We want a palm-sized caged quadcopter for our toy range, for kids of eight and up who fly indoors and hit everything. It should fly, and when it touches something it should roll on in its cage: along the floor, up walls and across the ceiling. We sell it under our own brand and have it made under contract, 100,000 a year. The ex-works cost should be near 8 dollars without handset and charger, which already exist. The handset is 2.4 GHz. The charging lead takes one 3.7 V lithium cell through a two-pin BT2.0 plug, so the craft has to use the same plug.

The tray in the gift box gives it 110 mm each way. Keep it under 30 g, because it will land on people. We promise 0.07 hours of flight per charge, just over four minutes. A child should be able to change the battery without tools. Put down on the floor with the motors off, it should come to rest within 20 degrees of level, ready to take off. If hair or a curtain stops a propeller, the motors have to cut out by themselves. It should also survive a 1.5 m drop onto a hard floor and fly again.

The maker moulds small plastic parts and assembles at benches, with hand tools and simple jigs. They have no welding and no automatic assembly, and their presses don't fill long, very thin sections well. Please design around that rather than ask for new equipment.

The designer's answer:

**Loads first**

At the 30 g limit, four rotors carry 7.5 gf each to hover. On a wall the thrust must lift the craft and press it to the wall, and on a ceiling it must exceed the weight, so I want about 1.5 times the weight at full throttle. A 1.5 m fall brings 0.030 × 9.81 × 1.5 = 0.44 J, which is a lot for so light a thing. The cage has to be springy and as light as I can mould it.

**How the cage rolls**

A cage fixed to the craft can roll only if the craft tumbles with it, and then the thrust no longer points up. Driven wheels would work, but two small gearmotors of 2 g each take my 26.5 g estimate past 30 g. So the cage turns freely on a cross axle. The craft pitches, and the level part of its thrust pushes the cage along. That costs only two plain bearings. Friction in them, with a coefficient of 0.3 on a 1.1 mm pin radius, is about 0.3 × 0.26 N × 1.1 mm = 0.09 mN m.

The cage is two domed wheels, 100 mm in diameter and 93.4 mm over the hubs, joined by six rods on a 48 mm radius. Two wheels without rods would be lighter, but a chair rung could then pass between the rims, 48.4 mm apart, and reach the propellers.

**Rotors inside 100 mm**

The propellers are 37 mm across on a 41 mm square, which leaves 4 mm between neighbours. Their tips pass about 12 mm above the axle and about 41 mm from it, some 6.5 mm inside the rods. The spokes are the nearest part of the cage, at about 4.5 mm.

Brushless motors would last longer, but each needs a three-phase driver. At 8 dollars I take brushed coreless motors, 6 × 15 mm, with the propeller pressed straight on the 0.8 mm shaft. Each should lift 12 gf at about 33,000 rpm and 0.5 mN m. The motor is rated at 0.4 mN m, with 0.7 at peak. Hovering at 30 g takes 0.5 × 7.5/12 = 0.31 mN m. At rated torque the four lift 38 gf, enough to stay on a ceiling; the full 48 gf is for bursts.

Like hands sit on the diagonals, so the torques cancel. White propellers in front and black behind show which way it points. They are nylon, from two moulds that each run both colours. The blades are up to 0.8 mm thick at the root, with a 0.3 mm trailing edge, so that these presses fill them. The bore guides the shaft, then grips its last 1.7 mm by 0.05 mm. That fit alone holds the propeller, so the bore is gauged to ±0.03 mm. At the loose limit 0.02 mm of grip is left. Whether that still holds once the nylon has crept isn't shown; it has to be tested, and the limits closed if it slips.

**What hangs under the axle**

The craft must right itself, so the heaviest piece goes lowest. Ten watts for 0.07 h is 0.70 Wh, and a 200 mAh cell holds 0.74 Wh. It measures 6.5 × 17 × 27 mm and lies under the axle; the board lies above. With the cell on top, the craft would come to rest upside down.

I estimate the craft's centre of mass 2 mm under the axle and 0.2 mm behind it. Bearing friction can hold it off by another 0.3 × 1.1 = 0.33 mm, so on both rims the worst rest angle is about atan(0.53/2) = 15 degrees.

**One frame, two shells**

The shells could carry the motors, but then four shafts would depend on two mouldings and their screws. Instead one PA6 frame holds the axle, four motor pods and the board, and the shells enclose its middle and hold the cell. Nylon suits the pods, whose split feet and hooked fingers spring over the cans, so the motors need no glue or screws.

The axle is one 2 mm hard-drawn stainless wire, with the frame moulded round it. Two stubs would be simpler to load into the mould. But I estimate that the cage yields at about 10 N, and with that on one hub, 34 mm outside the lug's middle, a stub would pry in its 6.5 mm lug with about 340/4.3 = 79 N. A through axle shares the moment between two lugs 20 mm apart, with 27 N on the nearer. Bending at the lug is 10 × 30.7/0.785 = 390 MPa. That would bend annealed 304, but not hard-drawn wire.

Canopy and lower body are ABS, for colour and gloss, with walls of about 0.95 to 1.25 mm that fill easily. They part 2 mm under the axle and close with three 1.2 × 4 mm screws from below. Small ribs under the frame's arms crush as the shells close and take up the play.

The cell slides in at the tail, under a 0.5 mm PET sheet that roofs its bay, until a catch on a spring tongue rises behind it. About 3 N on the tongue's tab frees it, with no door or loose part.

**Closing a cage round a finished craft**

The second wheel can go on only when the craft is inside, and gluing six rods at once at that moment is bad bench work. So each rod is bonded beforehand, in a jig, into two moulded fittings with split barbs, and everything then snaps. One fitting serves all twelve ends. The rods are 1 mm carbon at 0.053 g each; nylon of equal stiffness would be about 3 mm thick and weigh 0.35 g.

The wheels are PA6, with a 2 × 1.2 mm rim and 1.7 × 0.9 mm spokes. Each turns on the split pin of an acetal sleeve pressed on the axle's end. Acetal runs well in nylon, and the same barb replaces a washer and clip.

**Wiring and electronics**

An FR4 board carries the controller, motion sensor, radio, four motor switches and a current shunt. Each motor's leads leave the can's foot, rise in a duct in the pod, run along a groove in the arm and pass a notch in the board's edge, to be soldered from above. The cell's lead loops behind the tail into the BT2.0 plug, which is rated at 9 A against 3.2 A at full throttle. Pulling it is the off switch. No wire crosses the cage's bearings, so the cage can turn endlessly.

**Order of work**

Sleeves go on the axle, then motors into the pods, board, screws, soldering, film, shells and propellers, with an anvil under each can. The cell follows. Six rods snap into one wheel, that basket slides over the craft, and the second wheel is pinched home, hub first and then each boss. A propeller comes off with a thin lever: 0.6 mm is free between its hub and the motor's nose.

**Check against the brief**

The model still lacks the changes called for below: the propellers' guard, the craft's lower hang on its axle, and the wheels, hub pins and axle redesigned for the drop, the wheels also to tip the craft off its side.

- 110 mm each way: met, at 100 mm in diameter and 93.4 mm wide.
- Under 30 g: estimated at 26.5 g, though the finished pieces may add up to about 28 g, which leaves under 2 g for the guard and a stronger cage; to be weighed.
- Flying and rolling on floor, walls and ceiling: 48 gf of thrust against 26.5 g on paper. At 30 g that is still 1.6 times the weight, but the guard will take some of the lift; to be tested with it on.
- 0.07 h of flight: to be tested. The cell has only 5% in hand, and long wall climbs will shorten the flight. If the mean draw with the guard on passes 0.74/0.07 = 10.6 W, the cell must grow, within the mass limit.
- Rest within 20 degrees: missed on paper with the propellers' guard, though estimated at 15 at worst without it. One gram of guard 12 mm above the axle, on the 22 g or so that hang in the cage, leaves the centre of mass (22 × 2 − 12)/23 = 1.4 mm under the axle, and the angle grows to atan(0.53/1.4) = 21 degrees. So the guarded craft must hang lower on its axle, until it has its 2 mm again. How much lower depends on the guard's weight, so the two have to be worked out together, and then tested. Put down on a wheel's face, the craft misses too, and stays on its side: to tip onto both rims, its middle would have to climb from 46.7 to √(50² + 25.4²) = 56 mm. The wheels must be reshaped to tip it back, within the 55 mm each side that the tray gives.
- Cut-out on a blocked propeller: the shunt lets the controller cut the motors after 0.3 s; to be tested with the firmware. Fingers fit between the rods, so this matters. But it acts only after a blade has struck, so before release the propellers need a guard that keeps a child's fingers out, and that need is missed. Still to be worked out are bars close enough to stop a finger and open enough for the air, within the 4.5 mm to the spokes and a share of the 2 g left.
- Battery change without tools: about 3 N on the tab, a pull tab on the cell and a friction plug on paper; to be tested with children, who must reach in between the rods, but only once the propellers are guarded.
- Handset and charging lead: the BT2.0 plug and single 3.7 V cell match; pairing to be tested.
- 1.5 m drop: missed on paper. At an estimated 2 N/mm and 10 N, the cage stores 10²/(2 × 2) = 25 mJ before it yields, against 390 mJ at 26.5 g. It will bend into the propellers. Rims and spokes 2.2 times as deep would still store only about 2.2 × 25 = 55 mJ, add about 4 g and break the mass limit. The sleeve's split pin is a second weak spot: 10 N on one hub overstresses a prong. Before release the wheels, hub pins and axle must be redesigned to spring back whole from 0.44 J, the blow at 30 g, and then be drop-tested; whether the 2 g left will do is open. The cage may land on the propellers' guard, which must bear it: to stop within the 6.5 mm inside the rods would take 440/6.5 = 68 N on average.
- 100,000 a year: moulded, headed and die-cut pieces suit it; bench time is to be tested on a pilot run. Whether these presses fill the wheels' spokes, some 50 mm long and 0.9 mm thick, isn't shown: it needs a flow study and trial shots, and thicker spokes if they fall short.
- 8 dollars: not costed. Brushed motors, direct drive, one fitting for twelve places and snap joints serve it, but bought parts, mouldings, tooling and bench time have still to be added up.

design.py (build123d, millimetres) builds the pieces and their assembly, and ends with product, the parts list, where each made piece names the folder of its shop programs. Its other words: bodies: what moves as one, the first standing still; joins: how the copies of a body hold; joints: a tree, each at 0 in the pose drawn; rolls: how it runs on the floor; cables: drawn only; order: each copy with the way it comes from, and how far; show: about six seconds of the product at work; along: threaded on before the wire is fixed; yearly: how many are made in a year; spec: the ratings, loads, sizes and flows of such a product; drives: what moves each axis; balances: it walks, flies, swims or balances; tolerances: datums, sizes and fits that matter, by piece. Part 1 of 2:

FILE: design.py
"""Sky Walker Mini: a toy quadcopter that hangs on a cross axle inside a rolling cage.

x runs along the axle, the nose points to -y, and the craft's left is +x.
Shells, frame and axle have their origin in the middle of the axle.
"""

import functools
import itertools
import math

from build123d import *


DRAFT = 1  # degrees
SIDES = (1, -1)

# ---- Cage wheel: z along the axle, from the middle of the craft
CAGE_R = 50
CAGE_ANGLE = 56  # of the first rod above the nose
SPOKES = 6
ROD_CIRCLE_R = 48
RIM_W, RIM_T, RIM_Z = 2, 1.2, 24.2
SWELL = [(0, 45.9), (5, 45.9), (9, 47.2), (14, 48.1)]  # the rim widens inward at each boss: (degrees from it, radius)
BOSS_D, BOSS_Z = 3.7, 22.6
DOME_CENTRE, DOME_R = (20, 18), 27.6  # outer arc of the spokes, as (radius, z)
SPOKE_W, SPOKE_T, SPOKE_BLEND = 1.7, 0.9, 1.2
RING_R, RING_W = 26, 1.7
HUB_R, HUB_BLEND, HUB_FACE_Z = 5.5, 2, 46.7
HUB_BOSS_D, HUB_BOSS_ROOT_D, HUB_BOSS_Z = 4.1, 5.2, 42.8
HUB_RECESS_D = 3.3
SNAP_HOLE_D, SNAP_MOUTH_D, SNAP_LEAD_IN = 2, 2.7, 0.5

# ---- Split barb of the rod fittings and hub sleeves
BARB_CATCH, BARB_POINT, BARB_LAND, BARB_L, BARB_FLAT = 0.3, 0.2, 0.35, 1.6, 0.1
BARB_SLOT, BARB_SLOT_TIP = 0.7, 1  # the slot opens toward the tips, which close furthest
SHANK_GRIP, SNAP_PLAY = 0.02, 0.1  # a fitting's prongs press in their boss, so that the rod stands square

# ---- Rods, fittings, sleeves and axle
ROD_D, ROD_L = 1, 43.4
SOCKET_D, SOCKET_L, COLLAR_D, COLLAR_T = 2.4, 3.1, 3.2, 0.8
GLUE_PLAY = 0.1
AXLE_D = 2
AXLE_L, AXLE_END_D, AXLE_END_L, AXLE_CONE_L = 80.4, 1.7, 6.5, 0.4  # the knurled ends lie in the sleeves
SLEEVE_D, SLEEVE_L = 3.3, 9.4
SLEEVE_GRIP = 0.02  # on the axle's end, under the knurl
# Each wheel turns on the split pin of its sleeve, between the shoulder and the barb
PIN_D, PIN_PLAY, END_FLOAT = 2.2, 0.15, 0.4
PIN_ROOT_L, PIN_BARB_L = 0.3, 1
PIN_SUNK = 0.15  # the tip stays this far under the hub's face when the wheel is pushed onto the shoulder
SLEEVE_Z = HUB_BOSS_Z - END_FLOAT / 2
PIN_REACH = HUB_FACE_Z - HUB_BOSS_Z - PIN_SUNK - PIN_BARB_L
HUB_RECESS_Z = SLEEVE_Z + PIN_REACH - END_FLOAT / 2

# ---- Motors: coreless 6 x 15
MOTOR_PITCH = 41
MOTOR_D, MOTOR_L, MOTOR_TOP = 6, 15, 6.3
MOTOR_NOSE_D, MOTOR_NOSE_L, MOTOR_CAP_DEPTH = 2.2, 0.5, 0.4
SHAFT_D, SHAFT_OUT, SHAFT_IN = 0.8, 4.5, 12
MOTOR_FOOT = MOTOR_TOP - MOTOR_L
MOTOR_RADIUS = MOTOR_PITCH / math.sqrt(2)
# name: (arm's angle from +x, hand of rotation seen from above, blades' angle from +x)
CW, CCW = -1, 1
ROTORS = {"front left": (-45, CW, 43), "rear left": (45, CCW, 41), "rear right": (135, CW, 41), "front right": (225, CCW, 53)}

# ---- Propeller: z from the foot of its hub
PROP_R = 18.5
PROP_LIFT = 1.1  # over the can: room for a lever above the motor's nose
PROP_H, PROP_HEAD_D, PROP_HEAD_Z, PROP_STEM_D, PROP_CROWN = 6.9, 3.2, 3.2, 2.6, 0.7
PROP_GRIP, PROP_GRIP_L, PROP_VENT_D = 0.05, 1.7, 0.6  # the bore grips the shaft's end; a finger pushes it on with about 30 N
PROP_GUIDE_PLAY, PROP_BORE_TOLERANCE = 0.02, 0.03
PROP_BORE_D, PROP_BORE_DEPTH = SHAFT_D - PROP_GRIP, SHAFT_OUT - PROP_LIFT
BLADE_Z, BLADE_CAMBER = 4.7, 0.03
BLADE_ANGLES = [(1, 33), (4, 30), (7, 25), (10, 20), (13, 16), (16, 13), (19, 11)]  # (radius, degrees)
BLADE_STATIONS = [(1, 1, -1.1, 0.8), (2.5, 1.3, -1.7, 0.8), (4, 1.6, -2.3, 0.8), (5.5, 1.85, -2.8, 0.8), (7, 2.05, -3.2, 0.8), (8.5, 2.25, -3.5, 0.78),
                  (10, 2.4, -3.65, 0.76), (11.5, 2.5, -3.7, 0.73), (13, 2.5, -3.6, 0.7), (14.5, 2.45, -3.4, 0.68), (16, 2.3, -3.05, 0.65),
                  (17.2, 2, -2.6, 0.62), (18.1, 1.3, -1.9, 0.53), (PROP_R, 0.3, -0.9, 0.4)]
# Aerofoil from its round nose aft: share of the chord, share of the swell over the trailing edge's land
AEROFOIL, BLADE_EDGE_T = [(0.03, 0.25), (0.12, 0.8), (0.3, 1), (0.55, 0.95), (0.8, 0.6), (1, 0)], 0.3

# ---- Frame. In a pod, x points outward along the arm
FRAME_Z, FRAME_T, ARM_TOP = -3.3, 0.9, -0.5
ARM_W, GROOVE_W = 2.8, 1.2
NOTCH_RADIUS, NOTCH_L = 18, 8  # where the arms pass the shells
FRAME_HALF, FRAME_WINDOW, FRAME_RIB = 10.8, (13.6, 16), 0.8
POD_D, POD_TOP, POD_FOOT, POD_STEP = 7.8, 1.3, -9.9, 0.08
POD_BORE_D, POD_DRAFT = 5.8, 0.6  # the slit foot and the two fingers spring against the can
POD_WINDOW_W, POD_WINDOW_Z, POD_HEEL_Z = 3.2, -5.4, -8.8
FINGER_W, FINGER_TOP, FINGER_TAPER = 3.6, 7.7, 3
HOOK_R, HOOK_MOUTH_R, HOOK_Z, HOOK_LAND = MOTOR_D / 2 - 0.45, MOTOR_D / 2 + 0.15, MOTOR_TOP + 0.2, 0.25
LEDGE_W, LEDGE_X = 3, 1.4
DUCT_X, DUCT_L, DUCT_W, DUCT_WALL, DUCT_FOOT = -4.6, 1.3, 1.7, 0.8, -7.8
LUG_D, LUG_OUT = 3.8, 13.3
LUG_IN = FRAME_WINDOW[0] / 2  # the lugs are moulded round two knurls on the axle
POST_D, POST_X, POST_Y = 2.6, 8.3, 4.4

# ---- Screws: thread-forming 1.2 x 4
SCREW_D, SCREW_L, SCREW_HEAD_D, SCREW_HEAD_H = 1.2, 4, 2.3, 1
PILOT_D, PILOT_DEPTH, CLEAR_D, HEAD_ROOM_D = 0.95, 4.4, 1.4, 2.7
SHELL_SCREWS = [(0, -18.7), (10.2, 16.6), (-10.2, 16.6)]
BOARD_SCREWS = [(POST_X, POST_Y), (-POST_X, -POST_Y)]
SHELL_BOSS_D, SCREW_TAB_T = 2.8, 1

# ---- Shells
WALL = 0.95
SEAM_Z, CANOPY_Z, BELLY_Z = -2, 9, -12
SHELL_HALF = 16  # reaches past both sides
TAIL_Y, TAIL_R, TAIL_LEAN = 16.1, 25, 3  # the tail is hollow in plan
# Stations from nose to tail: x, y at the seam; x, y at the far end; the share of that lean which is straight
CANOPY_PLAN = [(0, -20.5, 0, -19.7, 0.8), (7, -18.9, 6.8, -18.1, 0.8), (11.4, -16.1, 10.9, -15.4, 0.7), (13.8, -12, 13.2, -11.8, 0.8),
               (14.1, -7, 12.8, -7, 0.45), (13.3, 0, 10.6, 0, 0.25), (12.7, 9, 10.5, 9, 0.3), (12.3, 24, 11.4, 24, 0.6)]
TUB_PLAN = [(0, -20.3, 0, -16.3, 0.9), (7, -18.7, 6.4, -16, 0.8), (11.3, -15.8, 9.9, -14.7, 0.4), (13.5, -11.9, 10.9, -11.5, 0.18),
            (13.8, -7, 10.9, -7, 0.18), (13.1, 0, 10.5, 0, 0.2), (12.6, 9, 10, 9, 0.22), (12.2, 24, 9.8, 24, 0.25)]
CANOPY_FULLNESS, TUB_FULLNESS = 2.5, 5
# Roof: y, height of the crest, fall at 10 mm to the side
ROOF = [(-22, 1.8, 2.4), (-19, 5, 2.6), (-16, 7, 2.6), (-12, 8.1, 1.7), (-7, 8.6, 1.2), (-1, 8.6, 0.8), (6, 8.1, 0.7), (13, 7.2, 0.7), (19, 6, 0.6), (25, 4.5, 0.6)]
ROOF_EDGE_R, FENDER_STEP, PANEL_STEP = 1.3, 0.3, 0.2
HOOD = [(0, -22), (7.2, -22), (7.2, -17), (9.6, -7), (11.1, 1.6), (15, 4), (15, 22), (0, 22)]
ROOF_PANEL = [(0, -15), (5, -12.5), (7.3, -1.2), (15, 4.6), (15, 6), (2.6, 7.5), (2.3, 0.5), (0, -2)]
TAIL_PANEL = [(2.6, 7.5), (15, 6), (15, 22), (3.2, 22)]
CROSS_SEAM = [(5, -13.8), (8.6, -12), (8.6, -11.7), (5, -13.5)]  # crosses each side blade from the top chevron
FENDER_SCOOP = [(8.7, -14.6), (10.5, -14), (11.7, -11.3), (11.9, -7), (11.1, -3.4), (10.2, -7.4)]
VENT = [(1.4, -8.5), (3.3, -8.4), (4.3, -3.3), (6.8, 1), (6.4, 3.5), (2.6, -2)]
TAIL_SLOT, TAIL_SLOT_AT = (3.2, 1.5), (6.5, 11.4)
CHEVRONS, CHEVRON_Y, CHEVRON_PITCH, CHEVRON_DEPTH = 4, -15.3, 1.15, 0.3
CHEVRON_HALF, CHEVRON_FLARE, CHEVRON_SWEEP = 5, 0.4, 2.5
FINS = [(2.7, 13.6, 15.4, 7.7), (10.7, 16, 18.1, 6.7), (10.3, 13, 14.6, 6.8)]  # x, from y, to y, top
FIN_T = 0.9
NOTCH_PLAY = 0.15
CRUSH_W, CRUSH = 0.5, 0.12  # a sharp rib under each arm is crushed as the shells close, and holds the frame against the canopy
GATE_X, GATE_Y, GATE_W, GATE_RELIEF = 13.5, -7, 3, 0.15  # the lower rim clears the canopy's gate
PORT_W, PORT_LEAN, PORT_SILL_Z = 10.2, 3, 1.2  # the tail's opening for the board and its socket
NOSE_Y, NOSE_DEPTH = -15.5, 10  # the nose's panel and windows lie before this
NOSE_PANEL_W, NOSE_PANEL_Z, NOSE_PANEL_STEP = 14, -3.6, 0.25
NOSE_WINDOW, NOSE_WINDOW_X, NOSE_WINDOW_Z = 2.1, 3.7, -6.8
TUB_END_TOP, TUB_END_FOOT = 15.35, 13.8  # y of the sloping wall with the cell's mouth
FLOOR_Z = BELLY_Z + WALL
BELLY_SLOT_W, BELLY_SLOT_Y = 3, (-15.2, -1)  # vents the cell, and runs on past its nose, where a blunt tip pushes it out
TONGUE_W, TONGUE_SLIT, TONGUE_ROOT_Y, TONGUE_END_Y = 12, 1, 1.5, 16  # its end stands out as a tab; 3 N there free the cell
CATCH_H, CATCH_LAND = 1.3, 0.2
RAIL_T, RAIL_H, RAIL_FOOT_H = 0.85, 4.5, 1.8
STOP_W, STOP_T, STOP_H = 13, 1, 3
SCOOP_W, SCOOP_Y, SCOOP_L, SCOOP_H = 13, 15.1, 2, 2  # a bevel over the mouth lets a fingertip push the cell home

# ---- Cell 651725 at its greatest length, insulator, board and connector
CELL_T, CELL_W, CELL_L, CELL_Y = 6.5, 17, 27, 0.5  # it lies where it balances the craft on the axle
CELL_CAP = (15, 2.5, 4.5)  # the taped protection board, within that length
PULL_TAB, PULL_TAB_X = (7, 6, 0.2), -3
CELL_PLAY, CELL_END_PLAY, CELL_SWELL = 0.3, 0.2, 0.7  # a worn pouch grows by a tenth of its thickness
DECK_Z = FLOOR_Z + CELL_T + CELL_SWELL  # underside of the tail deck
STOP_Y, CATCH_Y = CELL_Y - CELL_L / 2 - CELL_END_PLAY, CELL_Y + CELL_L / 2 + CELL_END_PLAY
FILM, FILM_T, FILM_CORNER_R = (18, 28), 0.5, 2  # the flat roof of the cell's bay
BOARD_Z, BOARD_T = 2, 0.8
MOUTH_Y = 18  # of the socket, flush with the board's edge
BOARD_OUTLINE = [(0, -16), (6, -16), (10.3, -12), (10.3, 14.7), (4.5, 14.7), (4.5, MOUTH_Y), (0, MOUTH_Y)]
BOARD_CORNER_R = 0.6
LEAD_D, LEAD_HOLE_D, LEAD_PAD_RADIUS, LEAD_PAD_PITCH = 0.5, 0.7, 11.6, 2.8
LEAD_NOTCH_D, LEAD_NOTCH_RADIUS = 1.9, 14.4  # each motor's leads rise past the board's edge
ANTENNA_AT = (6.2, -12.6)
# BT2.0, the friction plug of one-cell quadcopters: two sprung 1 mm pins, 9 A, keyed by two cut corners, with no latch
HEADER = (5.8, 5, 3.2)
PLUG_NOSE, PLUG_BACK, PLUG_KEY, PLUG_GRIP = (4.8, 4, 2.2), (5.8, 6.5, 3.2), 0.7, 0.04
LEG_D, LEG_HOLE_D, LEG_PITCH, LEG_BACK = 1, 1.2, 2.5, 5.6  # the socket's legs go through the board
SOCKET_HOLES = [(-side * LEG_PITCH / 2, MOUTH_Y - LEG_BACK) for side in SIDES]  # plus, minus
CELL_LEAD_D = 1

ON_FLOOR = (Align.CENTER, Align.CENTER, Align.MIN)
HANGING = (Align.CENTER, Align.CENTER, Align.MAX)


def both_sides(half):
    """A symmetric outline from its +x half, which starts and ends on the centre line."""
    return half + [(-x, y) for x, y in half[-2:0:-1]]


def turned(profile):
    """A solid of revolution about z from (radius, z) corners."""
    with BuildPart() as solid:
        with BuildSketch(Plane.XZ):
            Polygon(*profile, align=None)
        revolve(axis=Axis.Z)
    return solid.part


def prism(corners, z0, z1):
    with BuildPart() as solid:
        with BuildSketch(Plane.XY.offset(z0)):
            with BuildLine():
                Polyline(*corners, close=True)
            make_face()
        extrude(amount=z1 - z0, dir=(0, 0, 1))
    return solid.part


def drafted(length, width, z0, z1, at=(0, 0), draft=DRAFT):
    """A block that has its size at z0 and narrows toward z1."""
    with BuildPart() as solid:
        with BuildSketch(Plane.XY.offset(z0)):
            with Locations(at):
                Rectangle(length, width)
        extrude(amount=z1 - z0, taper=draft)
    return solid.part


def across(corners, half_width):
    """A (y, z) outline drawn out to both sides."""
    with BuildPart() as solid:
        with BuildSketch(Plane.YZ):
            with BuildLine():
                Polyline(*corners, close=True)
            make_face()
        extrude(amount=half_width, both=True)
    return solid.part


def slope(degrees):
    return math.tan(math.radians(degrees))


# ======================================================================== cage
def dome(inset):
    """All that lies under the wheel's outer face, drawn in by inset."""
    (r0, z0), radius = DOME_CENTRE, DOME_R - inset
    root = (r0 + math.sqrt(radius**2 - (RIM_Z - z0) ** 2), RIM_Z)
    ring = (RING_R, z0 + math.sqrt(radius**2 - (RING_R - r0) ** 2))
    with BuildPart() as solid:
        with BuildSketch(Plane.XZ):
            with BuildLine():
                RadiusArc(root, ring, -radius)
                Polyline(ring, (HUB_R, HUB_FACE_Z - inset), (0, HUB_FACE_Z - inset), (0, RIM_Z), root)
            make_face()
        revolve(axis=Axis.Z)
    return solid.part


def make_cage_wheel():
    def at_radius(sketch, radius):
        return [v for v in sketch.vertices() if abs(math.hypot(v.X, v.Y) - radius) < 0.01]

    with BuildSketch(Plane.XY.offset(RIM_Z)) as spider:
        Circle(RING_R + RING_W / 2)
        Circle(RING_R - RING_W / 2, mode=Mode.SUBTRACT)
        Circle(HUB_R - 0.3)
        with PolarLocations(CAGE_R / 2, SPOKES):
            Rectangle(CAGE_R, SPOKE_W)
        fillet(at_radius(spider, HUB_R - 0.3), HUB_BLEND)
        fillet(at_radius(spider, RING_R + RING_W / 2) + at_radius(spider, RING_R - RING_W / 2), SPOKE_BLEND)
    with BuildSketch() as swell:
        with BuildLine():
            edge = Spline(*[Vector(radius, 0).rotate(Axis.Z, angle) for angle, radius in [(-a, r) for a, r in SWELL[:0:-1]] + SWELL])
            ThreePointArc(edge @ 1, (CAGE_R - RIM_W / 2, 0), edge @ 0)
        make_face()

    with BuildPart() as wheel:
        # spokes, small ring and hub plate, cut from one dome
        add(dome(0))
        add(dome(SPOKE_T), mode=Mode.SUBTRACT)
        extrude(spider.sketch, amount=HUB_FACE_Z - RIM_Z + 1, mode=Mode.INTERSECT)
        # rolling rim
        with BuildSketch(Plane.XY.offset(RIM_Z)):
            Circle(CAGE_R)
            Circle(CAGE_R - RIM_W, mode=Mode.SUBTRACT)
            with PolarLocations(0, SPOKES):
                add(swell.sketch)
        extrude(amount=RIM_T)
        # bosses for the rod fittings and the sleeve
        with BuildSketch(Plane.XY.offset(RIM_Z)):
            with PolarLocations(ROD_CIRCLE_R, SPOKES):
                Circle(BOSS_D / 2)
        extrude(amount=BOSS_Z - RIM_Z, taper=DRAFT)
        with Locations((0, 0, HUB_BOSS_Z)):
            Cone(HUB_BOSS_D / 2, HUB_BOSS_ROOT_D / 2, HUB_FACE_Z - SPOKE_T - HUB_BOSS_Z, align=ON_FLOOR)
        add(wheel_holes(), mode=Mode.SUBTRACT)
        with Locations((0, 0, HUB_FACE_Z)):
            Cylinder(HUB_RECESS_D / 2, HUB_FACE_Z - HUB_RECESS_Z, align=HANGING, mode=Mode.SUBTRACT)
    return wheel.part


def wheel_holes():
    """The hub's bearing and the six snap holes, each with a lead-in."""
    def hole(d, mouth_d, z0, z1):
        return turned([(0, z0), (mouth_d / 2, z0), (d / 2, z0 + SNAP_LEAD_IN), (d / 2, z1), (0, z1)])

    with BuildPart() as holes:
        add(hole(PIN_D + PIN_PLAY, PIN_D + 2 * PIN_PLAY, HUB_BOSS_Z, HUB_RECESS_Z))
        with PolarLocations(ROD_CIRCLE_R, SPOKES):
            add(hole(SNAP_HOLE_D, SNAP_MOUTH_D, BOSS_Z, RIM_Z + RIM_T))
    return holes.part


def split_barb(shank_d, hole_d, reach, head_l, solid_l=0):
    """Two prongs that rise from z = 0 and catch at reach, behind a hole. Pressed together, their heads lie within the shank's circle."""
    r, step = shank_d / 2, (hole_d - shank_d) / 2 + BARB_CATCH
    tip, root = reach + head_l, BARB_SLOT / 2
    with BuildPart() as barb:
        Cylinder(r, reach, align=ON_FLOOR)
        with Locations(*[(side * step, 0) for side in SIDES]):
            add(turned([(0, reach), (r, reach), (r, reach + BARB_LAND), (r - step - BARB_POINT, tip), (0, tip)]))
        Box(2 * shank_d, shank_d - 2 * BARB_FLAT, tip, align=ON_FLOOR, mode=Mode.INTERSECT)
        with BuildSketch(Plane.XZ):
            with BuildLine():
                ThreePointArc((-root, solid_l + root), (0, solid_l), (root, solid_l + root))
                Polyline((root, solid_l + root), (BARB_SLOT_TIP / 2, tip), (-BARB_SLOT_TIP / 2, tip), (-root, solid_l + root))
            make_face()
        extrude(amount=shank_d, both=True, mode=Mode.SUBTRACT)
    return barb.part


ROD_BORE_END = ROD_L / 2 - BOSS_Z
SLEEVE_BORE_END = AXLE_L / 2 - SLEEVE_Z


def make_rod_fitting():
    """Its collar bears on z = 0."""
    with BuildPart() as fitting:
        Cylinder(COLLAR_D / 2, COLLAR_T, align=HANGING)
        Cylinder(SOCKET_D / 2, COLLAR_T + SOCKET_L, align=HANGING)
        fillet(fitting.edges().filter_by(GeomType.CIRCLE).sort_by(Axis.Z)[0], 0.25)
        add(rod_bore(), mode=Mode.SUBTRACT)
        add(split_barb(SNAP_HOLE_D + SHANK_GRIP, SNAP_HOLE_D, RIM_Z + RIM_T - BOSS_Z + SNAP_PLAY, BARB_L))
    return fitting.part


def blind_bore(d, mouth_d, mouth, end):
    return turned([(0, mouth), (mouth_d / 2, mouth), (d / 2, mouth + SNAP_LEAD_IN), (d / 2, end), (0, end)])


def rod_bore():
    return blind_bore(ROD_D + GLUE_PLAY, ROD_D + 3 * GLUE_PLAY, -COLLAR_T - SOCKET_L, ROD_BORE_END)


def sleeve_bore():
    return blind_bore(AXLE_END_D - SLEEVE_GRIP, AXLE_D + 0.1, -SLEEVE_L, SLEEVE_BORE_END)


def make_hub_sleeve():
    """Pressed on the axle until that meets its floor. Its shoulder, at z = 0, takes a fall on the hub; its barb keeps the wheel on."""
    with BuildPart() as sleeve:
        Cylinder(SLEEVE_D / 2, SLEEVE_L, align=HANGING)
        add(sleeve_bore(), mode=Mode.SUBTRACT)
        add(split_barb(PIN_D, PIN_D + PIN_PLAY, PIN_REACH, PIN_BARB_L, PIN_ROOT_L))
    return sleeve.part


def make_cross_rod():
    with BuildPart() as rod:
        Cylinder(ROD_D / 2, ROD_L)
    return rod.part


def axle_profile():
    """(radius, length from the middle), from one end to the other."""
    end, r = AXLE_L / 2, AXLE_END_D / 2
    half = [(AXLE_D / 2, end - AXLE_END_L - AXLE_CONE_L), (r, end - AXLE_END_L), (r, end - AXLE_CONE_L), (r - 0.2, end), (0, end)]
    return [(radius, -along) for radius, along in half[::-1]] + half


def make_axle():
    with BuildPart() as axle:
        with BuildSketch():
            Polygon(*[(along, radius) for radius, along in axle_profile()], align=None)
        revolve(axis=Axis.X)
    return axle.part


# ======================================================================== rotors
def camber_z(radius, y, hand):
    """Height of the blade's camber surface. The leading edge, at y on the side of hand, is the high one."""
    (r0, a0), (r1, a1) = next(pair for pair in itertools.pairwise(BLADE_ANGLES) if radius <= pair[1][0])
    return BLADE_Z + hand * y * slope(a0 + (a1 - a0) * (radius - r0) / (r1 - r0)) - BLADE_CAMBER * y**2


def blade(hand):
    shape = [(aft, swell, 1) for aft, swell in AEROFOIL[::-1]] + [(0, 0, 0)] + [(aft, swell, -1) for aft, swell in AEROFOIL]
    with BuildPart() as solid:
        for radius, lead, trail, thickness in BLADE_STATIONS:
            points = []
            for aft, swell, side in shape:
                y = hand * (lead + aft * (trail - lead))
                points.append((y, camber_z(radius, y, hand) + side * (BLADE_EDGE_T + swell * (thickness - BLADE_EDGE_T)) / 2))
            with BuildSketch(Plane.YZ.offset(radius)):
                with BuildLine():
                    add(Edge.make_spline(points, parameters=[side * -math.sqrt(aft) for aft, _, side in shape]))
                    Line(points[-1], points[0])
                make_face()
        loft()
    return solid.part


def propeller_bore():
    """Guides the 0.8 mm shaft and presses on its end, which stops under the vent."""
    r, guide, vent, step = PROP_BORE_D / 2, (SHAFT_D + PROP_GUIDE_PLAY) / 2, PROP_VENT_D / 2, PROP_BORE_DEPTH - PROP_GRIP_L
    return turned([(0, 0), (r + 0.2, 0), (guide, 0.3), (guide, step - 0.2), (r, step), (r, PROP_BORE_DEPTH), (vent, PROP_BORE_DEPTH), (vent, PROP_H), (0, PROP_H)])


def propeller(hand):
    stem, head = PROP_STEM_D / 2, PROP_HEAD_D / 2
    with BuildPart() as prop:
        add(turned([(0, 0), (stem - PROP_HEAD_Z * slope(DRAFT), 0), (stem, PROP_HEAD_Z - 0.3), (head, PROP_HEAD_Z), (head, PROP_H), (0, PROP_H)]))
        fillet(prop.edges().filter_by(GeomType.CIRCLE).sort_by(Axis.Z)[-1], PROP_CROWN)
        with PolarLocations(0, 2):
            add(blade(hand))
        add(propeller_bore(), mode=Mode.SUBTRACT)
    return prop.part


def make_propeller_cw():
    return propeller(CW)


def make_propeller_ccw():
    return propeller(CCW)


def make_motor_can():
    with BuildPart() as can:
        Cylinder(MOTOR_D / 2, MOTOR_L, align=HANGING)
        fillet(can.edges().group_by(Axis.Z)[-1], 0.2)
        Cylinder(MOTOR_NOSE_D / 2, MOTOR_NOSE_L, align=ON_FLOOR)
        with Locations((0, 0, -MOTOR_L)):
            Cylinder(MOTOR_D / 2 - 0.5, MOTOR_CAP_DEPTH, align=ON_FLOOR, mode=Mode.SUBTRACT)
        with Locations((0, 0, MOTOR_NOSE_L)):
            Hole(SHAFT_D / 2 + 0.03, SHAFT_IN + 1.5)
    return can.part


def make_motor_shaft():
    with BuildPart() as shaft:
        with Locations((0, 0, SHAFT_OUT)):
            Cylinder(SHAFT_D / 2, SHAFT_OUT + SHAFT_IN, align=HANGING)
        chamfer(shaft.edges().group_by(Axis.Z)[-1], 0.1)
    return shaft.part


# ======================================================================== frame
def pod_bore():
    """The motor's bore in two parts: a middle band that narrows down to the ledge, and two sides that narrow up to the hooks."""
    r, lean = POD_BORE_D / 2, slope(POD_DRAFT)
    band = across(both_sides([(0, MOTOR_FOOT), (LEDGE_W / 2, MOTOR_FOOT), (HOOK_R, HOOK_Z), (0, HOOK_Z)]), POD_D)
    middle = turned([(0, MOTOR_FOOT), (r, MOTOR_FOOT), (r + (HOOK_Z - MOTOR_FOOT) * lean, HOOK_Z), (0, HOOK_Z)]) & band
    sides = turned([(0, POD_FOOT), (r + (HOOK_Z - POD_FOOT) * lean, POD_FOOT), (r, HOOK_Z), (0, HOOK_Z)]) - band
    return middle, sides


def lead_duct():
    """Open to the bore from top to bottom, so that a motor goes in with its leads folded up beside it."""
    length = DUCT_L / 2 - DUCT_X
    return drafted(length, DUCT_W, POD_TOP, POD_HEEL_Z, (-length / 2, 0), POD_DRAFT)


def finger_band():
    return drafted(FINGER_W, 2 * POD_D, POD_TOP, FINGER_TOP, draft=FINGER_TAPER)


def pod():
    """A motor's socket, with two hooked fingers, a foot and the duct for the leads."""
    bore, duct_back = POD_BORE_D / 2, DUCT_X - DUCT_L / 2 - DUCT_WALL

    def skin(z):
        return POD_D / 2 - abs(z - FRAME_Z) * slope(POD_DRAFT)

    with BuildPart() as fingers:
        add(turned([(0, POD_TOP), (skin(POD_TOP) - 0.05, POD_TOP), (skin(FINGER_TOP) - 0.05, FINGER_TOP - 0.3), (HOOK_MOUTH_R + 0.5, FINGER_TOP), (0, FINGER_TOP)]))
        add(finger_band(), mode=Mode.INTERSECT)
        lead_in = [(0, HOOK_Z), (HOOK_R, HOOK_Z), (HOOK_R, HOOK_Z + HOOK_LAND), (HOOK_MOUTH_R, FINGER_TOP), (0, FINGER_TOP)]
        add(across(both_sides(lead_in), POD_D), mode=Mode.SUBTRACT)
    with BuildPart() as socket:
        add(turned([(0, POD_FOOT), (skin(POD_FOOT) - POD_STEP, POD_FOOT), (POD_D / 2 - POD_STEP, FRAME_Z), (POD_D / 2, FRAME_Z), (skin(POD_TOP), POD_TOP), (0, POD_TOP)]))
        add(fingers.part)
        for end in (POD_TOP, DUCT_FOOT):
            add(drafted(-duct_back, DUCT_W + 2 * DUCT_WALL, FRAME_Z, end, (duct_back / 2, 0), POD_DRAFT))
        for part in (*pod_bore(), lead_duct()):
            add(part, mode=Mode.SUBTRACT)
        # foot: two windows, a short heel for the leads and a ledge under the can
        add(drafted(POD_WINDOW_W, 2 * POD_D, POD_WINDOW_Z, POD_FOOT, draft=-DRAFT), mode=Mode.SUBTRACT)
        with Locations((-POD_D / 2, 0, POD_HEEL_Z)):
            Box(POD_D, 2 * POD_D, POD_D, align=HANGING, mode=Mode.SUBTRACT)
        with BuildSketch(Plane.XY.offset(MOTOR_FOOT)):
            Circle(bore + 0.4)
            with Locations((LEDGE_X + bore, 0)):
                Rectangle(2 * bore, LEDGE_W, mode=Mode.INTERSECT)
        extrude(amount=-FRAME_T)
    return socket.part


def on_arms():
    return [Rot(0, 0, angle) for angle, _, _ in ROTORS.values()]


def lug_section(play=0):
    """The axle lug, seen along the axle."""
    r = LUG_D / 2 + play
    with BuildSketch(Plane.YZ) as section:
        Circle(r)
        Polygon((-r - 0.1, FRAME_Z), (r + 0.1, FRAME_Z), (r, 0), (-r, 0), align=None)
    return section.sketch


def make_frame():
    duct_x = MOTOR_RADIUS + DUCT_X - DUCT_L / 2
    arm_start, floor = FRAME_HALF * math.sqrt(2) - ARM_W, FRAME_Z + FRAME_T
    with BuildPart() as frame:
        # centre: a ribbed tray with a window
        add(drafted(2 * FRAME_HALF, 2 * FRAME_HALF, FRAME_Z, ARM_TOP))
        add(drafted(2 * (FRAME_HALF - FRAME_RIB), 2 * (FRAME_HALF - FRAME_RIB), ARM_TOP, floor), mode=Mode.SUBTRACT)
        with BuildSketch(Plane.XY.offset(FRAME_Z)):
            RectangleRounded(*FRAME_WINDOW, 2)
        extrude(amount=FRAME_T, mode=Mode.SUBTRACT)
        # arms, grooved for the motor leads, and pods
        with Locations(*on_arms()):
            add(drafted(duct_x - 0.3 - arm_start, ARM_W, FRAME_Z, ARM_TOP, ((duct_x - 0.3 + arm_start) / 2, 0)))
            add(pod().moved(Pos(MOTOR_RADIUS, 0, 0)))
            add(drafted(duct_x + 1.5 - arm_start, GROOVE_W, floor, POD_TOP, ((duct_x - 0.5 + arm_start) / 2, 0), -DRAFT), mode=Mode.SUBTRACT)
        # lugs that are moulded round the axle, cored from below
        for side in SIDES:
            extrude(lug_section().moved(Pos(side * (LUG_IN + LUG_OUT) / 2, 0, 0)), amount=(LUG_OUT - LUG_IN) / 2, both=True)
            add(lug_pocket(side), mode=Mode.SUBTRACT)
        add(make_axle(), mode=Mode.SUBTRACT)
        # posts under the board: two take its screws
        with BuildSketch(Plane.XY.offset(BOARD_Z)):
            with Locations(*BOARD_SCREWS):
                Circle(POST_D / 2)
            with Locations(*[(-x, y) for x, y in BOARD_SCREWS]):
                Circle(POST_D / 4)
        extrude(amount=floor - BOARD_Z, taper=-DRAFT)
        with Locations(*[(x, y, BOARD_Z) for x, y in BOARD_SCREWS]):
            Hole(PILOT_D / 2, PILOT_DEPTH)
    return frame.part


def lug_pocket(side):
    return drafted(LUG_OUT - LUG_IN - 2 * FRAME_RIB, LUG_D - 2 * FRAME_RIB, FRAME_Z, -LUG_D / 2, (side * (LUG_IN + LUG_OUT) / 2, 0))


# ======================================================================== shells
def side_walls(plan, end_z, fullness, inset=0, nose_inset=0):
    """A solid lofted from the seam to end_z through the stations of a plan, drawn in by inset."""
    stations = [(-a, b, -c, d, e) for a, b, c, d, e in plan[:0:-1]] + plan
    seam = [Vector(s[0], s[1]) for s in stations]
    leans = [Vector(s[2] - s[0], s[3] - s[1]) for s in stations]
    lengths = [0, *itertools.accumulate((b - a).length for a, b in zip(seam, seam[1:]))]
    height, levels, sections = end_z - SEAM_Z, 7, []
    for level in range(levels + 1):
        u = level / levels
        points = [p + lean * (s[4] * u + (1 - s[4]) * u**fullness) for p, lean, s in zip(seam, leans, stations)]
        curve, moved = Edge.make_spline(points, parameters=lengths), []
        for point, lean, s in zip(points, leans, stations):
            tangent = curve.tangent_at(point)
            inward = Vector(-tangent.Y, tangent.X)
            steep = lean.dot(inward) * (s[4] + (1 - s[4]) * fullness * u ** (fullness - 1)) / height
            depth = inset + nose_inset * (abs(s[0]) <= NOSE_PANEL_W / 2)
            moved.append(point + inward * depth * math.hypot(1, steep) + Vector(0, 0, SEAM_Z + u * height))
        sections.append(Wire([Edge.make_spline(moved, parameters=lengths), Edge.make_line(moved[-1], moved[0])]))
    return Solid.make_loft(sections)


def behind_tail(end_z, inset=0):
    """The space behind the hollow tail, which leans forward from the seam to end_z."""
    radius, lean = TAIL_R + inset, abs(end_z - SEAM_Z) * slope(TAIL_LEAN)
    return Pos(0, TAIL_Y + TAIL_R) * Rot(0, 0, 90) * turned([(0, SEAM_Z), (radius, SEAM_Z), (radius + lean, end_z), (0, end_z)])


@functools.cache
def sky(drop):
    """All that lies above the canopy's roof, lowered by drop."""
    half, top = SHELL_HALF, CANOPY_Z + 5
    with BuildPart() as solid:
        for k, (y, crest, fall) in enumerate(ROOF):
            before, after = ROOF[max(k - 1, 0)], ROOF[min(k + 1, len(ROOF) - 1)]
            climb, tilt = (after[1] - before[1]) / (after[0] - before[0]), 2 * fall * half / 10**2
            z = crest - drop * math.hypot(1, climb)
            edge = fall * (half / 10) ** 2 + drop * (math.hypot(1, climb, tilt) - math.hypot(1, climb))
            with BuildSketch(Plane.XZ.offset(-y)):
                with BuildLine():
                    Bezier((-half, z - edge), (0, z + edge), (half, z - edge))
                    Polyline((half, z - edge), (half, top), (-half, top), (-half, z - edge))
                make_face()
        loft()
    return solid.part


def roof_height(x, y):
    return min(p.Z for p, _ in sky(0).solid().find_intersection_points(Axis((x, y, 0), (0, 0, 1))))


def canopy_form(inset):
    with BuildPart() as form:
        add(side_walls(CANOPY_PLAN, CANOPY_Z, CANOPY_FULLNESS, inset))
        add(sky(inset), mode=Mode.SUBTRACT)
        split(bisect_by=Plane.XZ.offset(-TAIL_Y - 5), keep=Keep.TOP)
        brow = form.faces().sort_by(Axis.Z)[-1].edges().sort_by(SortBy.LENGTH)[-1]
        fillet(brow, max(ROOF_EDGE_R - inset, 0.4))
        add(behind_tail(CANOPY_Z, max(inset - FENDER_STEP, 0)), mode=Mode.SUBTRACT)
    return form.part


def chevron(k):
    """The wedge that is cut from the nose for one step."""
    half, sections = CHEVRON_HALF + k * CHEVRON_FLARE, []
    for share in (-1, -0.5, 0, 0.5, 1):
        x, back = share * half, CHEVRON_Y - k * CHEVRON_PITCH + abs(share) * CHEVRON_SWEEP
        front = back - CHEVRON_PITCH + 0.05
        high, low = roof_height(x, back), roof_height(x, front)
        sections.append(Wire.make_polygon([(x, back, high - CHEVRON_DEPTH), (x, back + 0.04, high + 1), (x, front, high + 1), (x, front, low + 0.08)]))
    return Solid.make_loft(sections, ruled=True)


@functools.cache
def canopy_skin():
    """The canopy's outside, as one solid."""
    with BuildPart() as skin:
        # the hood stands proud of the two fenders
        add(canopy_form(0))
        add(prism(both_sides(HOOD), SEAM_Z - 1, CANOPY_Z + 1), mode=Mode.INTERSECT)
        add(canopy_form(FENDER_STEP))
        # sunk panels leave the spine and two side blades standing
        add(sky(PANEL_STEP) & prism(both_sides(ROOF_PANEL), 0, CANOPY_Z + 1), mode=Mode.SUBTRACT)
        for side in SIDES:
            add(sky(FENDER_STEP + 0.02) & prism([(side * x, y) for x, y in TAIL_PANEL], 0, CANOPY_Z + 1), mode=Mode.SUBTRACT)
            add(sky(FENDER_STEP + PANEL_STEP) & prism([(side * x, y) for x, y in FENDER_SCOOP], 0, CANOPY_Z + 1), mode=Mode.SUBTRACT)
            add(sky(PANEL_STEP - 0.05) & prism([(side * x, y) for x, y in CROSS_SEAM], 0, CANOPY_Z + 1), mode=Mode.SUBTRACT)
        for k in range(CHEVRONS):
            add(chevron(k), mode=Mode.SUBTRACT)
        for x, y0, y1, top in FINS:
            for side in SIDES:
                with BuildSketch(Plane.YZ.offset(side * x)):
                    root = roof_height(x, y1) - WALL
                    Polygon((y0 - 0.8, root + 0.3), (y1, root), (y1 - 0.1, top), (y1 - 0.9, top), align=None)
                extrude(amount=FIN_T / 2, both=True)
    return skin.part


def canopy_vents():
    with BuildPart() as vents:
        with BuildSketch() as half:
            Polygon(*VENT, align=None)
            fillet(half.vertices(), 0.25)
            with Locations(TAIL_SLOT_AT):
                RectangleRounded(*TAIL_SLOT, 0.4)
            mirror(about=Plane.YZ)
        extrude(amount=CANOPY_Z + 1, dir=(0, 0, 1))
    return vents.part


@functools.cache
def canopy_room():
    return canopy_form(FENDER_STEP + WALL)


def arm_notches(z0, z1, draft):
    with BuildPart() as notches:
        with Locations(*on_arms()):
            add(drafted(NOTCH_L, ARM_W + 2 * NOTCH_PLAY, z0, z1, (NOTCH_RADIUS, 0), draft))
    return notches.part


def screw_corners(width, z):
    """A round-ended patch at each shell screw, which runs out to the nose or to its corner of the tail."""
    with BuildSketch(Plane.XY.offset(z)) as corners:
        for x, y in SHELL_SCREWS:
            out_x, out_y = math.copysign(2, x) if x else 0, math.copysign(2, y)
            with Locations((x + out_x, y + out_y)):
                RectangleRounded(width + 2 * abs(out_x), width + 2 * abs(out_y), width / 2 - 0.05)
    return corners.sketch


@functools.cache
def canopy_hollow():
    """The room under the canopy with its notches, less the screw bosses."""
    with BuildPart() as hollow:
        add(canopy_room())
        for side in SIDES:  # the wall follows each fender's scoop
            add(sky(FENDER_STEP + PANEL_STEP + WALL) & prism([(side * x, y) for x, y in FENDER_SCOOP], 0, CANOPY_Z + 1), mode=Mode.SUBTRACT)
        add(arm_notches(SEAM_Z, ARM_TOP, DRAFT))
        extrude(lug_section(NOTCH_PLAY), amount=LUG_OUT + 2, both=True)
        add(drafted(PORT_W, 6, SEAM_Z, BOARD_Z + BOARD_T + 0.3, (0, TAIL_Y), PORT_LEAN))
        extrude(screw_corners(SHELL_BOSS_D, SEAM_Z), amount=CANOPY_Z - SEAM_Z, taper=-0.6, mode=Mode.SUBTRACT)
        with Locations(*[(x, y, SEAM_Z) for x, y in SHELL_SCREWS]):
            Cylinder(PILOT_D / 2, PILOT_DEPTH, align=ON_FLOOR)
    return hollow.part


def make_canopy():
    with BuildPart() as canopy:
        add(canopy_skin())
        add(canopy_hollow(), mode=Mode.SUBTRACT)
        add(canopy_vents(), mode=Mode.SUBTRACT)
    return canopy.part


def under_tail(grow):
    """The free space under the tail deck and behind the tub, grown by a wall."""
    back = TUB_PLAN[-1][1] + 1
    corners = [(TUB_END_FOOT - grow, BELLY_Z), (back, BELLY_Z), (back, DECK_Z + grow), (TUB_END_TOP - grow, DECK_Z + grow)]
    if grow:
        corners.append((TUB_END_TOP - grow, DECK_Z))
    return across(corners, SHELL_HALF)


def cell_mouth(y0, y1):
    half = CELL_W / 2 + CELL_PLAY
    with BuildPart() as mouth:
        with BuildSketch(Plane.XZ.offset(-y0)):
            Polygon((-half, FLOOR_Z), (half, FLOOR_Z), (half + 0.15, DECK_Z), (-half - 0.15, DECK_Z), align=None)
        extrude(amount=y0 - y1)
    return mouth.part


def finger_scoop(back):
    top = DECK_Z + SCOOP_H
    return across([(SCOOP_Y, DECK_Z), (back, DECK_Z), (back, top), (SCOOP_Y + SCOOP_L, top)], SCOOP_W / 2)


@functools.cache
def tub_skin():
    """The lower body's outside, as one solid."""
    with BuildPart() as skin:
        add(side_walls(TUB_PLAN, BELLY_Z, TUB_FULLNESS))
        add(under_tail(0), mode=Mode.SUBTRACT)
        add(behind_tail(BELLY_Z), mode=Mode.SUBTRACT)
        panel = drafted(NOSE_PANEL_W, NOSE_DEPTH, NOSE_PANEL_Z, BELLY_Z - 1, (0, NOSE_Y - NOSE_DEPTH / 4), -DRAFT)
        add(panel - side_walls(TUB_PLAN, BELLY_Z, TUB_FULLNESS, NOSE_PANEL_STEP), mode=Mode.SUBTRACT)
        # the tongue's tab, and the bevel over the mouth
        with Locations((0, TUB_END_FOOT - 1, BELLY_Z)):
            Box(TONGUE_W, TONGUE_END_Y - TUB_END_FOOT + 1, WALL, align=(Align.CENTER, Align.MIN, Align.MIN))
        add(finger_scoop(TUB_PLAN[-1][1]), mode=Mode.SUBTRACT)
        # channels for the screw heads
        extrude(screw_corners(HEAD_ROOM_D, SEAM_Z - SCREW_TAB_T), amount=BELLY_Z - SEAM_Z, taper=-0.6, mode=Mode.SUBTRACT)
    return skin.part


def crush_ribs():
    rib = across([(-CRUSH_W, FRAME_Z - 3 * CRUSH), (CRUSH_W, FRAME_Z - 3 * CRUSH), (0, FRAME_Z + CRUSH)], NOTCH_L / 2)
    with BuildPart() as ribs:
        with Locations(*[arm * Pos(NOTCH_RADIUS, 0, 0) for arm in on_arms()]):
            add(rib)
        add(side_walls(TUB_PLAN, BELLY_Z, TUB_FULLNESS, WALL + 0.05), mode=Mode.SUBTRACT)
    return ribs.part


@functools.cache
def tub_hollow():
    """The room in the lower body with its notches and mouth, less bosses, rails and the cell's stop."""
    with BuildPart() as hollow:
        add(side_walls(TUB_PLAN, BELLY_Z, TUB_FULLNESS, WALL, NOSE_PANEL_STEP))
        split(bisect_by=Plane.XY.offset(FLOOR_Z), keep=Keep.TOP)
        add(under_tail(WALL), mode=Mode.SUBTRACT)
        add(behind_tail(BELLY_Z, WALL), mode=Mode.SUBTRACT)
        extrude(screw_corners(HEAD_ROOM_D + 2 * WALL, SEAM_Z), amount=BELLY_Z - SEAM_Z, taper=-0.6, mode=Mode.SUBTRACT)
        add(arm_notches(SEAM_Z, FRAME_Z - CRUSH, DRAFT))
        add(crush_ribs(), mode=Mode.SUBTRACT)
        with Locations((GATE_X, GATE_Y, SEAM_Z)):
            Box(GATE_W + 1, GATE_W + 0.4, GATE_RELIEF, align=HANGING)
        add(drafted(2 * LUG_OUT + 4, LUG_D + 4 * NOTCH_PLAY, SEAM_Z, FRAME_Z - CRUSH))
        # a rail along each side of the cell, flush with the mouth, and a stop before it
        rail_x, length, middle = CELL_W / 2 + CELL_PLAY + 0.1 + RAIL_T, TUB_END_FOOT - STOP_Y, (TUB_END_FOOT + STOP_Y) / 2
        add(drafted(2 * SHELL_HALF, length, BELLY_Z, FLOOR_Z + RAIL_FOOT_H, (0, middle)), mode=Mode.SUBTRACT)
        add(drafted(2 * rail_x + 0.2, length - 0.2, BELLY_Z, FLOOR_Z + RAIL_H, (0, middle)), mode=Mode.SUBTRACT)
        add(cell_mouth(STOP_Y, TUB_END_TOP + 1))
        for side in SIDES:
            width = (STOP_W - BELLY_SLOT_W) / 2 - 0.1
            add(drafted(width, STOP_T, BELLY_Z, FLOOR_Z + STOP_H, (side * (STOP_W - width) / 2, STOP_Y - STOP_T / 2), 0.6), mode=Mode.SUBTRACT)
        with Locations(*[(x, y, SEAM_Z) for x, y in SHELL_SCREWS]):
            Cylinder(CLEAR_D / 2, SCREW_TAB_T, align=HANGING)
    return hollow.part


def catch():
    """On the tongue's end: square toward the cell, with a ramp for its way in."""
    return across([(CATCH_Y, FLOOR_Z), (TONGUE_END_Y, FLOOR_Z), (CATCH_Y + CATCH_LAND, FLOOR_Z + CATCH_H), (CATCH_Y, FLOOR_Z + CATCH_H)], TONGUE_W / 2)


def belly_slots():
    """A vent, and the two slits that free the catch's spring tongue."""
    with BuildPart() as slots:
        with BuildSketch(Plane.XY.offset(BELLY_Z)):
            with Locations((0, sum(BELLY_SLOT_Y) / 2)):
                RectangleRounded(BELLY_SLOT_W, BELLY_SLOT_Y[1] - BELLY_SLOT_Y[0], 0.8)
            with Locations(*[(side * (TONGUE_W + TONGUE_SLIT) / 2, TUB_END_FOOT) for side in SIDES]):
                SlotOverall(2 * (TUB_END_FOOT - TONGUE_ROOT_Y), TONGUE_SLIT, rotation=90)
        extrude(amount=WALL)
    return slots.part


def nose_windows():
    with BuildPart() as windows:
        with BuildSketch(Plane.XZ.offset(-NOSE_Y)):
            with Locations(*[(side * NOSE_WINDOW_X, NOSE_WINDOW_Z) for side in SIDES]):
                RectangleRounded(NOSE_WINDOW, NOSE_WINDOW, 0.3)
        extrude(amount=1.5 * NOSE_DEPTH)
    return windows.part


def port_sill():
    """Rises from the tail into the canopy's opening and shuts it under the board, with a notch round the socket."""
    with BuildPart() as sill:
        with BuildSketch(Plane.XY.offset(SEAM_Z)):
            with Locations((0, TAIL_Y + TAIL_R)):
                Circle(TAIL_R + WALL - 0.05)
                Circle(TAIL_R + 0.05, mode=Mode.SUBTRACT)
            with Locations((0, TAIL_Y)):
                Rectangle(PORT_W - 4 * NOTCH_PLAY, 4 * WALL, mode=Mode.INTERSECT)
        extrude(amount=PORT_SILL_Z - SEAM_Z, taper=DRAFT)
        add(drafted(HEADER[0] + 2 * NOTCH_PLAY, 4 * WALL, BOARD_Z - HEADER[2] - NOTCH_PLAY, BOARD_Z, (0, TAIL_Y), -DRAFT), mode=Mode.SUBTRACT)
    return sill.part


def make_lower_body():
    with BuildPart() as tub:
        add(tub_skin())
        add(tub_hollow(), mode=Mode.SUBTRACT)
        add(port_sill())
        add(catch())
        add(belly_slots(), mode=Mode.SUBTRACT)
        add(nose_windows(), mode=Mode.SUBTRACT)
    return tub.part


# ======================================================================== electrics
def on_arm(angle, along, aside):
    """x, y of a point that lies along an arm from the craft's middle."""
    point = Vector(along, aside).rotate(Axis.Z, angle)
    return point.X, point.Y


# Each motor's plus and minus pad
LEAD_PADS = {name: [on_arm(angle, LEAD_PAD_RADIUS, side * hand * LEAD_PAD_PITCH / 2) for side in SIDES] for name, (angle, hand, _) in ROTORS.items()}
LEAD_NOTCHES = [on_arm(angle, LEAD_NOTCH_RADIUS, 0) for angle, _, _ in ROTORS.values()]


def board_outline():
    with BuildSketch() as outline:
        corners = both_sides(BOARD_OUTLINE)
        Polygon(*[p for p in corners if p[0]], align=None)
        fillet(outline.vertices(), BOARD_CORNER_R)
        with Locations(*LEAD_NOTCHES):
            Circle(LEAD_NOTCH_D / 2, mode=Mode.SUBTRACT)
    return outline.sketch


def make_control_board():
    with BuildPart() as board:
        extrude(board_outline(), amount=BOARD_T)
        with Locations(*BOARD_SCREWS):
            Hole(CLEAR_D / 2)
        with Locations(ANTENNA_AT, *[pad for pair in LEAD_PADS.values() for pad in pair]):
            Hole(LEAD_HOLE_D / 2)
        with Locations(*SOCKET_HOLES):
            Hole(LEG_HOLE_D / 2)
    return board.part


def plug_nose(under_size=0):
    """From y = 0 forward, with its two lower corners cut as a key."""
    with BuildPart() as nose:
        with BuildSketch(Plane.XZ) as section:
            Rectangle(PLUG_NOSE[0] - under_size, PLUG_NOSE[2] - under_size)
            chamfer(section.vertices().group_by(Axis.Y)[0], PLUG_KEY)
        extrude(amount=PLUG_NOSE[1])
    return nose.part


def make_battery_socket():
    """Hangs under z = 0, with its mouth on y = 0."""
    middle = -HEADER[2] / 2
    with BuildPart() as header:
        Box(*HEADER, align=(Align.CENTER, Align.MAX, Align.MAX))
        with Locations((0, 0, middle)):
            add(plug_nose(PLUG_GRIP), mode=Mode.SUBTRACT)
        with Locations(*[(side * LEG_PITCH / 2, -LEG_BACK, middle) for side in SIDES]):
            Box(LEG_D + 0.1, 2 * (LEG_BACK - HEADER[1]), LEG_D)
            Cylinder(LEG_D / 2, BOARD_T + 0.4 - middle, align=ON_FLOOR)
    return header.part


def make_battery_plug():
    """Its back stands clear of the tail, for finger and thumb."""
    with BuildPart() as plug:
        add(plug_nose())
        chamfer(plug.faces().sort_by(Axis.Y)[0].edges(), 0.3)
        Box(*PLUG_BACK, align=(Align.CENTER, Align.MIN, Align.CENTER))
        fillet(plug.faces().sort_by(Axis.Y)[-1].edges(), 0.4)
    return plug.part


def make_cell():
    """Foil pouch with its protection board under tape at the +y end. The tape runs on as a pull tab."""
    with BuildPart() as cell:
        with BuildSketch(Plane.XZ.offset(CELL_L / 2)):
            with Locations((0, CELL_T / 2)):
                RectangleRounded(CELL_W, CELL_T, 1.5)
        extrude(amount=CELL_CAP[1] - CELL_L)
        fillet(cell.faces().sort_by(Axis.Y)[0].edges(), 0.8)
        with BuildSketch(Plane.XZ.offset(-CELL_L / 2)):
            with Locations((0, CELL_CAP[2] / 2)):
                RectangleRounded(CELL_CAP[0], CELL_CAP[2], 0.8)
        extrude(amount=CELL_CAP[1] + 1)
        with Locations((PULL_TAB_X, CELL_L / 2, CELL_CAP[2])):
            Box(*PULL_TAB, align=(Align.CENTER, Align.MIN, Align.MAX))
    return cell.part


def insulator_outline():
    with BuildSketch() as outline:
        RectangleRounded(*FILM, FILM_CORNER_R)
    return outline.sketch


def make_insulator():
    with BuildPart() as film:
        extrude(insulator_outline(), amount=FILM_T)
    return film.part

def make_screw():
    r, head = SCREW_D / 2, SCREW_HEAD_D / 2
    with BuildPart() as screw:
        add(turned([(0, -SCREW_L), (0.1, -SCREW_L), (r, 0.8 * SCREW_D - SCREW_L), (r, 0), (head, 0), (head, SCREW_HEAD_H), (0, SCREW_HEAD_H)]))
        fillet(screw.edges().filter_by(GeomType.CIRCLE).sort_by(Axis.Z)[-1], 0.45)
        with Locations((0, 0, SCREW_HEAD_H)):
            for turn in (0, 90):
                Box(1.3, 0.3, 0.6, rotation=(0, 0, turn), align=HANGING, mode=Mode.SUBTRACT)
    return screw.part


# ======================================================================== assembly
CRAFT = Pos(0, 0, CAGE_R)
CAGE = CRAFT * Rot(-CAGE_ANGLE, 0, 0)
WHEEL_PLACES = [CAGE * Location(Plane((0, 0, 0), x_dir=(0, -1, 0), z_dir=(side, 0, 0))) for side in SIDES]
SLEEVE_PLACES = [CRAFT * Location(Plane((side * SLEEVE_Z, 0, 0), x_dir=(0, 0, 1), z_dir=(side, 0, 0))) for side in SIDES]  # the weight lies on a prong's back
ROD_TURNS = [k * 360 / SPOKES for k in range(SPOKES)]
ROD_PLACES = [WHEEL_PLACES[0] * Rot(0, 0, turn) * Pos(ROD_CIRCLE_R, 0, 0) for turn in ROD_TURNS]
MOTOR_AT = {name: (*on_arm(angle, MOTOR_RADIUS, 0), CAGE_R + MOTOR_TOP) for name, (angle, _, _) in ROTORS.items()}
PROP_PLACES = {name: Pos(*MOTOR_AT[name]) * Pos(0, 0, PROP_LIFT) * Rot(0, 0, turn) for name, (_, _, turn) in ROTORS.items()}
PLUG_Z = BOARD_Z - HEADER[2] / 2

if __name__ == "__main__":
    wheel, fitting, sleeve, rod = make_cage_wheel(), make_rod_fitting(), make_hub_sleeve(), make_cross_rod()
    can, shaft, screw = make_motor_can(), make_motor_shaft(), make_screw()
    prop_cw, prop_ccw = make_propeller_cw(), make_propeller_ccw()
    assembly = Compound(children=[
        CRAFT * make_frame(),  # Frame-1
        CRAFT * make_axle(),  # Axle-1
        CRAFT * make_canopy(),  # Canopy-1
        CRAFT * make_lower_body(),  # Lower body-1
        CRAFT * Pos(0, 0, BOARD_Z) * make_control_board(),  # Control board-1
        CRAFT * Pos(0, MOUTH_Y, BOARD_Z) * make_battery_socket(),  # Battery socket-1
        CRAFT * Pos(0, MOUTH_Y, PLUG_Z) * make_battery_plug(),  # Battery plug-1
        CRAFT * Pos(0, CELL_Y, FLOOR_Z) * make_cell(),  # Battery cell-1
        CRAFT * Pos(0, 0, FRAME_Z - FILM_T) * make_insulator(),  # Insulator-1
        *[CRAFT * Pos(x, y, BOARD_Z + BOARD_T) * screw for x, y in BOARD_SCREWS],  # Screw
        *[CRAFT * Pos(x, y, SEAM_Z - SCREW_TAB_T) * Rot(180, 0, 0) * screw for x, y in SHELL_SCREWS],  # Screw
        *[Pos(*at) * can for name, at in MOTOR_AT.items() if ROTORS[name][1] == CW],  # Motor can
        *[Pos(*at) * shaft for name, at in MOTOR_AT.items() if ROTORS[name][1] == CW],  # Motor shaft
        *[Pos(*at) * can for name, at in MOTOR_AT.items() if ROTORS[name][1] == CCW],  # Motor can CCW
        *[Pos(*at) * shaft for name, at in MOTOR_AT.items() if ROTORS[name][1] == CCW],  # Motor shaft CCW
        PROP_PLACES["front left"] * prop_cw,  # Front propeller CW-1
        PROP_PLACES["rear left"] * prop_ccw,  # Rear propeller CCW-1
        PROP_PLACES["rear right"] * prop_cw,  # Rear propeller CW-1
        PROP_PLACES["front right"] * prop_ccw,  # Front propeller CCW-1
        *[place * wheel for place in WHEEL_PLACES],  # Cage wheel
        *[place * sleeve for place in SLEEVE_PLACES],  # Hub sleeve
        *[place * rod for place in ROD_PLACES],  # Cross rod
        *[place * Rot(flip, 0, 0) * Pos(0, 0, BOSS_Z) * Rot(0, 0, 90) * fitting for flip in (0, 180) for place in ROD_PLACES],  # Rod fitting
    ])

# ======================================================================== product
PROPELLERS = ["Front propeller CW-1", "Rear propeller CCW-1", "Rear propeller CW-1", "Front propeller CCW-1"]
MOTOR_COPIES = [(f"Motor can{kind}-{k}", f"Motor shaft{kind}-{k}") for k in (1, 2) for kind in ("", " CCW")]
MOTORS = [(*MOTOR_COPIES[k], name + " rotor", PROPELLERS[k], ROTORS[name][1], MOTOR_AT[name]) for k, name in enumerate(ROTORS)]
RODS = range(1, SPOKES + 1)
MOTOR_NAME = "coreless motor 6 x 15, shaft 0.8, 3.7 V, 50000 rpm"
CW_MOTOR, CCW_MOTOR = MOTOR_NAME + ", clockwise, red and blue leads", MOTOR_NAME + ", anticlockwise, white and black leads"
RED, BLACK, WHITE = "#ee1c2e plastic", "#1b1b1d plastic", "white plastic"


def wire(d, colour, way):
    """A lead on the craft, through (point, direction) pairs given from the axle's middle."""
    return {"d": d, "finish": colour + " pvc", "through": [["craft", [x, y, z + CAGE_R], list(direction)] for (x, y, z), direction in way]}


def motor_lead(angle, side, colour):
    """From the can's foot up the duct, along the arm's groove, up through the board's notch and from above into its pad."""
    up, down, inward = (0, 0, 1), (0, 0, -1), (*on_arm(angle, -1, 0), 0)
    bend, lane, cap, groove = 1.7, side * 0.28, MOTOR_FOOT + MOTOR_CAP_DEPTH, ARM_TOP - 1
    duct, pad, top = MOTOR_RADIUS + DUCT_X, side * LEAD_PAD_PITCH / 2, BOARD_Z + BOARD_T
    over = (*on_arm(angle, LEAD_PAD_RADIUS - LEAD_NOTCH_RADIUS, pad - lane), 0)
    way = [(duct + 2 * bend, 1.8 * lane, cap, down), (duct + bend, 1.5 * lane, cap - bend, inward), (duct, lane, cap, up), (duct, lane, groove - bend, up),
           (duct - bend, lane, groove, inward), (LEAD_NOTCH_RADIUS + bend, lane, groove, inward), (LEAD_NOTCH_RADIUS, lane, groove + bend, up),
           (LEAD_NOTCH_RADIUS, lane, top, up), ((LEAD_NOTCH_RADIUS + LEAD_PAD_RADIUS) / 2, (lane + pad) / 2, top + 3 * LEAD_D, over), (LEAD_PAD_RADIUS, pad, top, down)]
    return wire(LEAD_D, colour, [((*on_arm(angle, along, aside), z), direction) for along, aside, z, direction in way])


def cell_lead(side, colour):
    """Out of the mouth, in a loop behind the tail and into the plug. The black lead runs on the outside."""
    s, middle = side * 0.75, FLOOR_Z + CELL_CAP[2] / 2 + 0.5
    return wire(CELL_LEAD_D, colour, [
        ((4.5 + s, CELL_Y + CELL_L / 2, middle), (0, 1, 0)), ((5.5 + s, 19, middle + 0.8), (0.2, 1, 0.4)), ((6 + s, 26, 0), (-0.2, 0.4, 1)),
        ((-6, 27.5, 4.5 + s), (-1, 0, 0)), ((-12 - s, 27.5, -0.3), (0, 0.3, -1)), ((-7, 30.5 + s, -3.8), (1, 0, 0.1)),
        ((side * LEG_PITCH / 2, MOUTH_Y + PLUG_BACK[1], PLUG_Z), (0, -1, 0))])


def spin(turns):
    return {joint: hand * 360 * turns for _, _, joint, _, hand, _ in MOTORS}


product = {
    "name": "Sky Walker Mini caged quadcopter drone (toy)",
    "yearly": 100000,
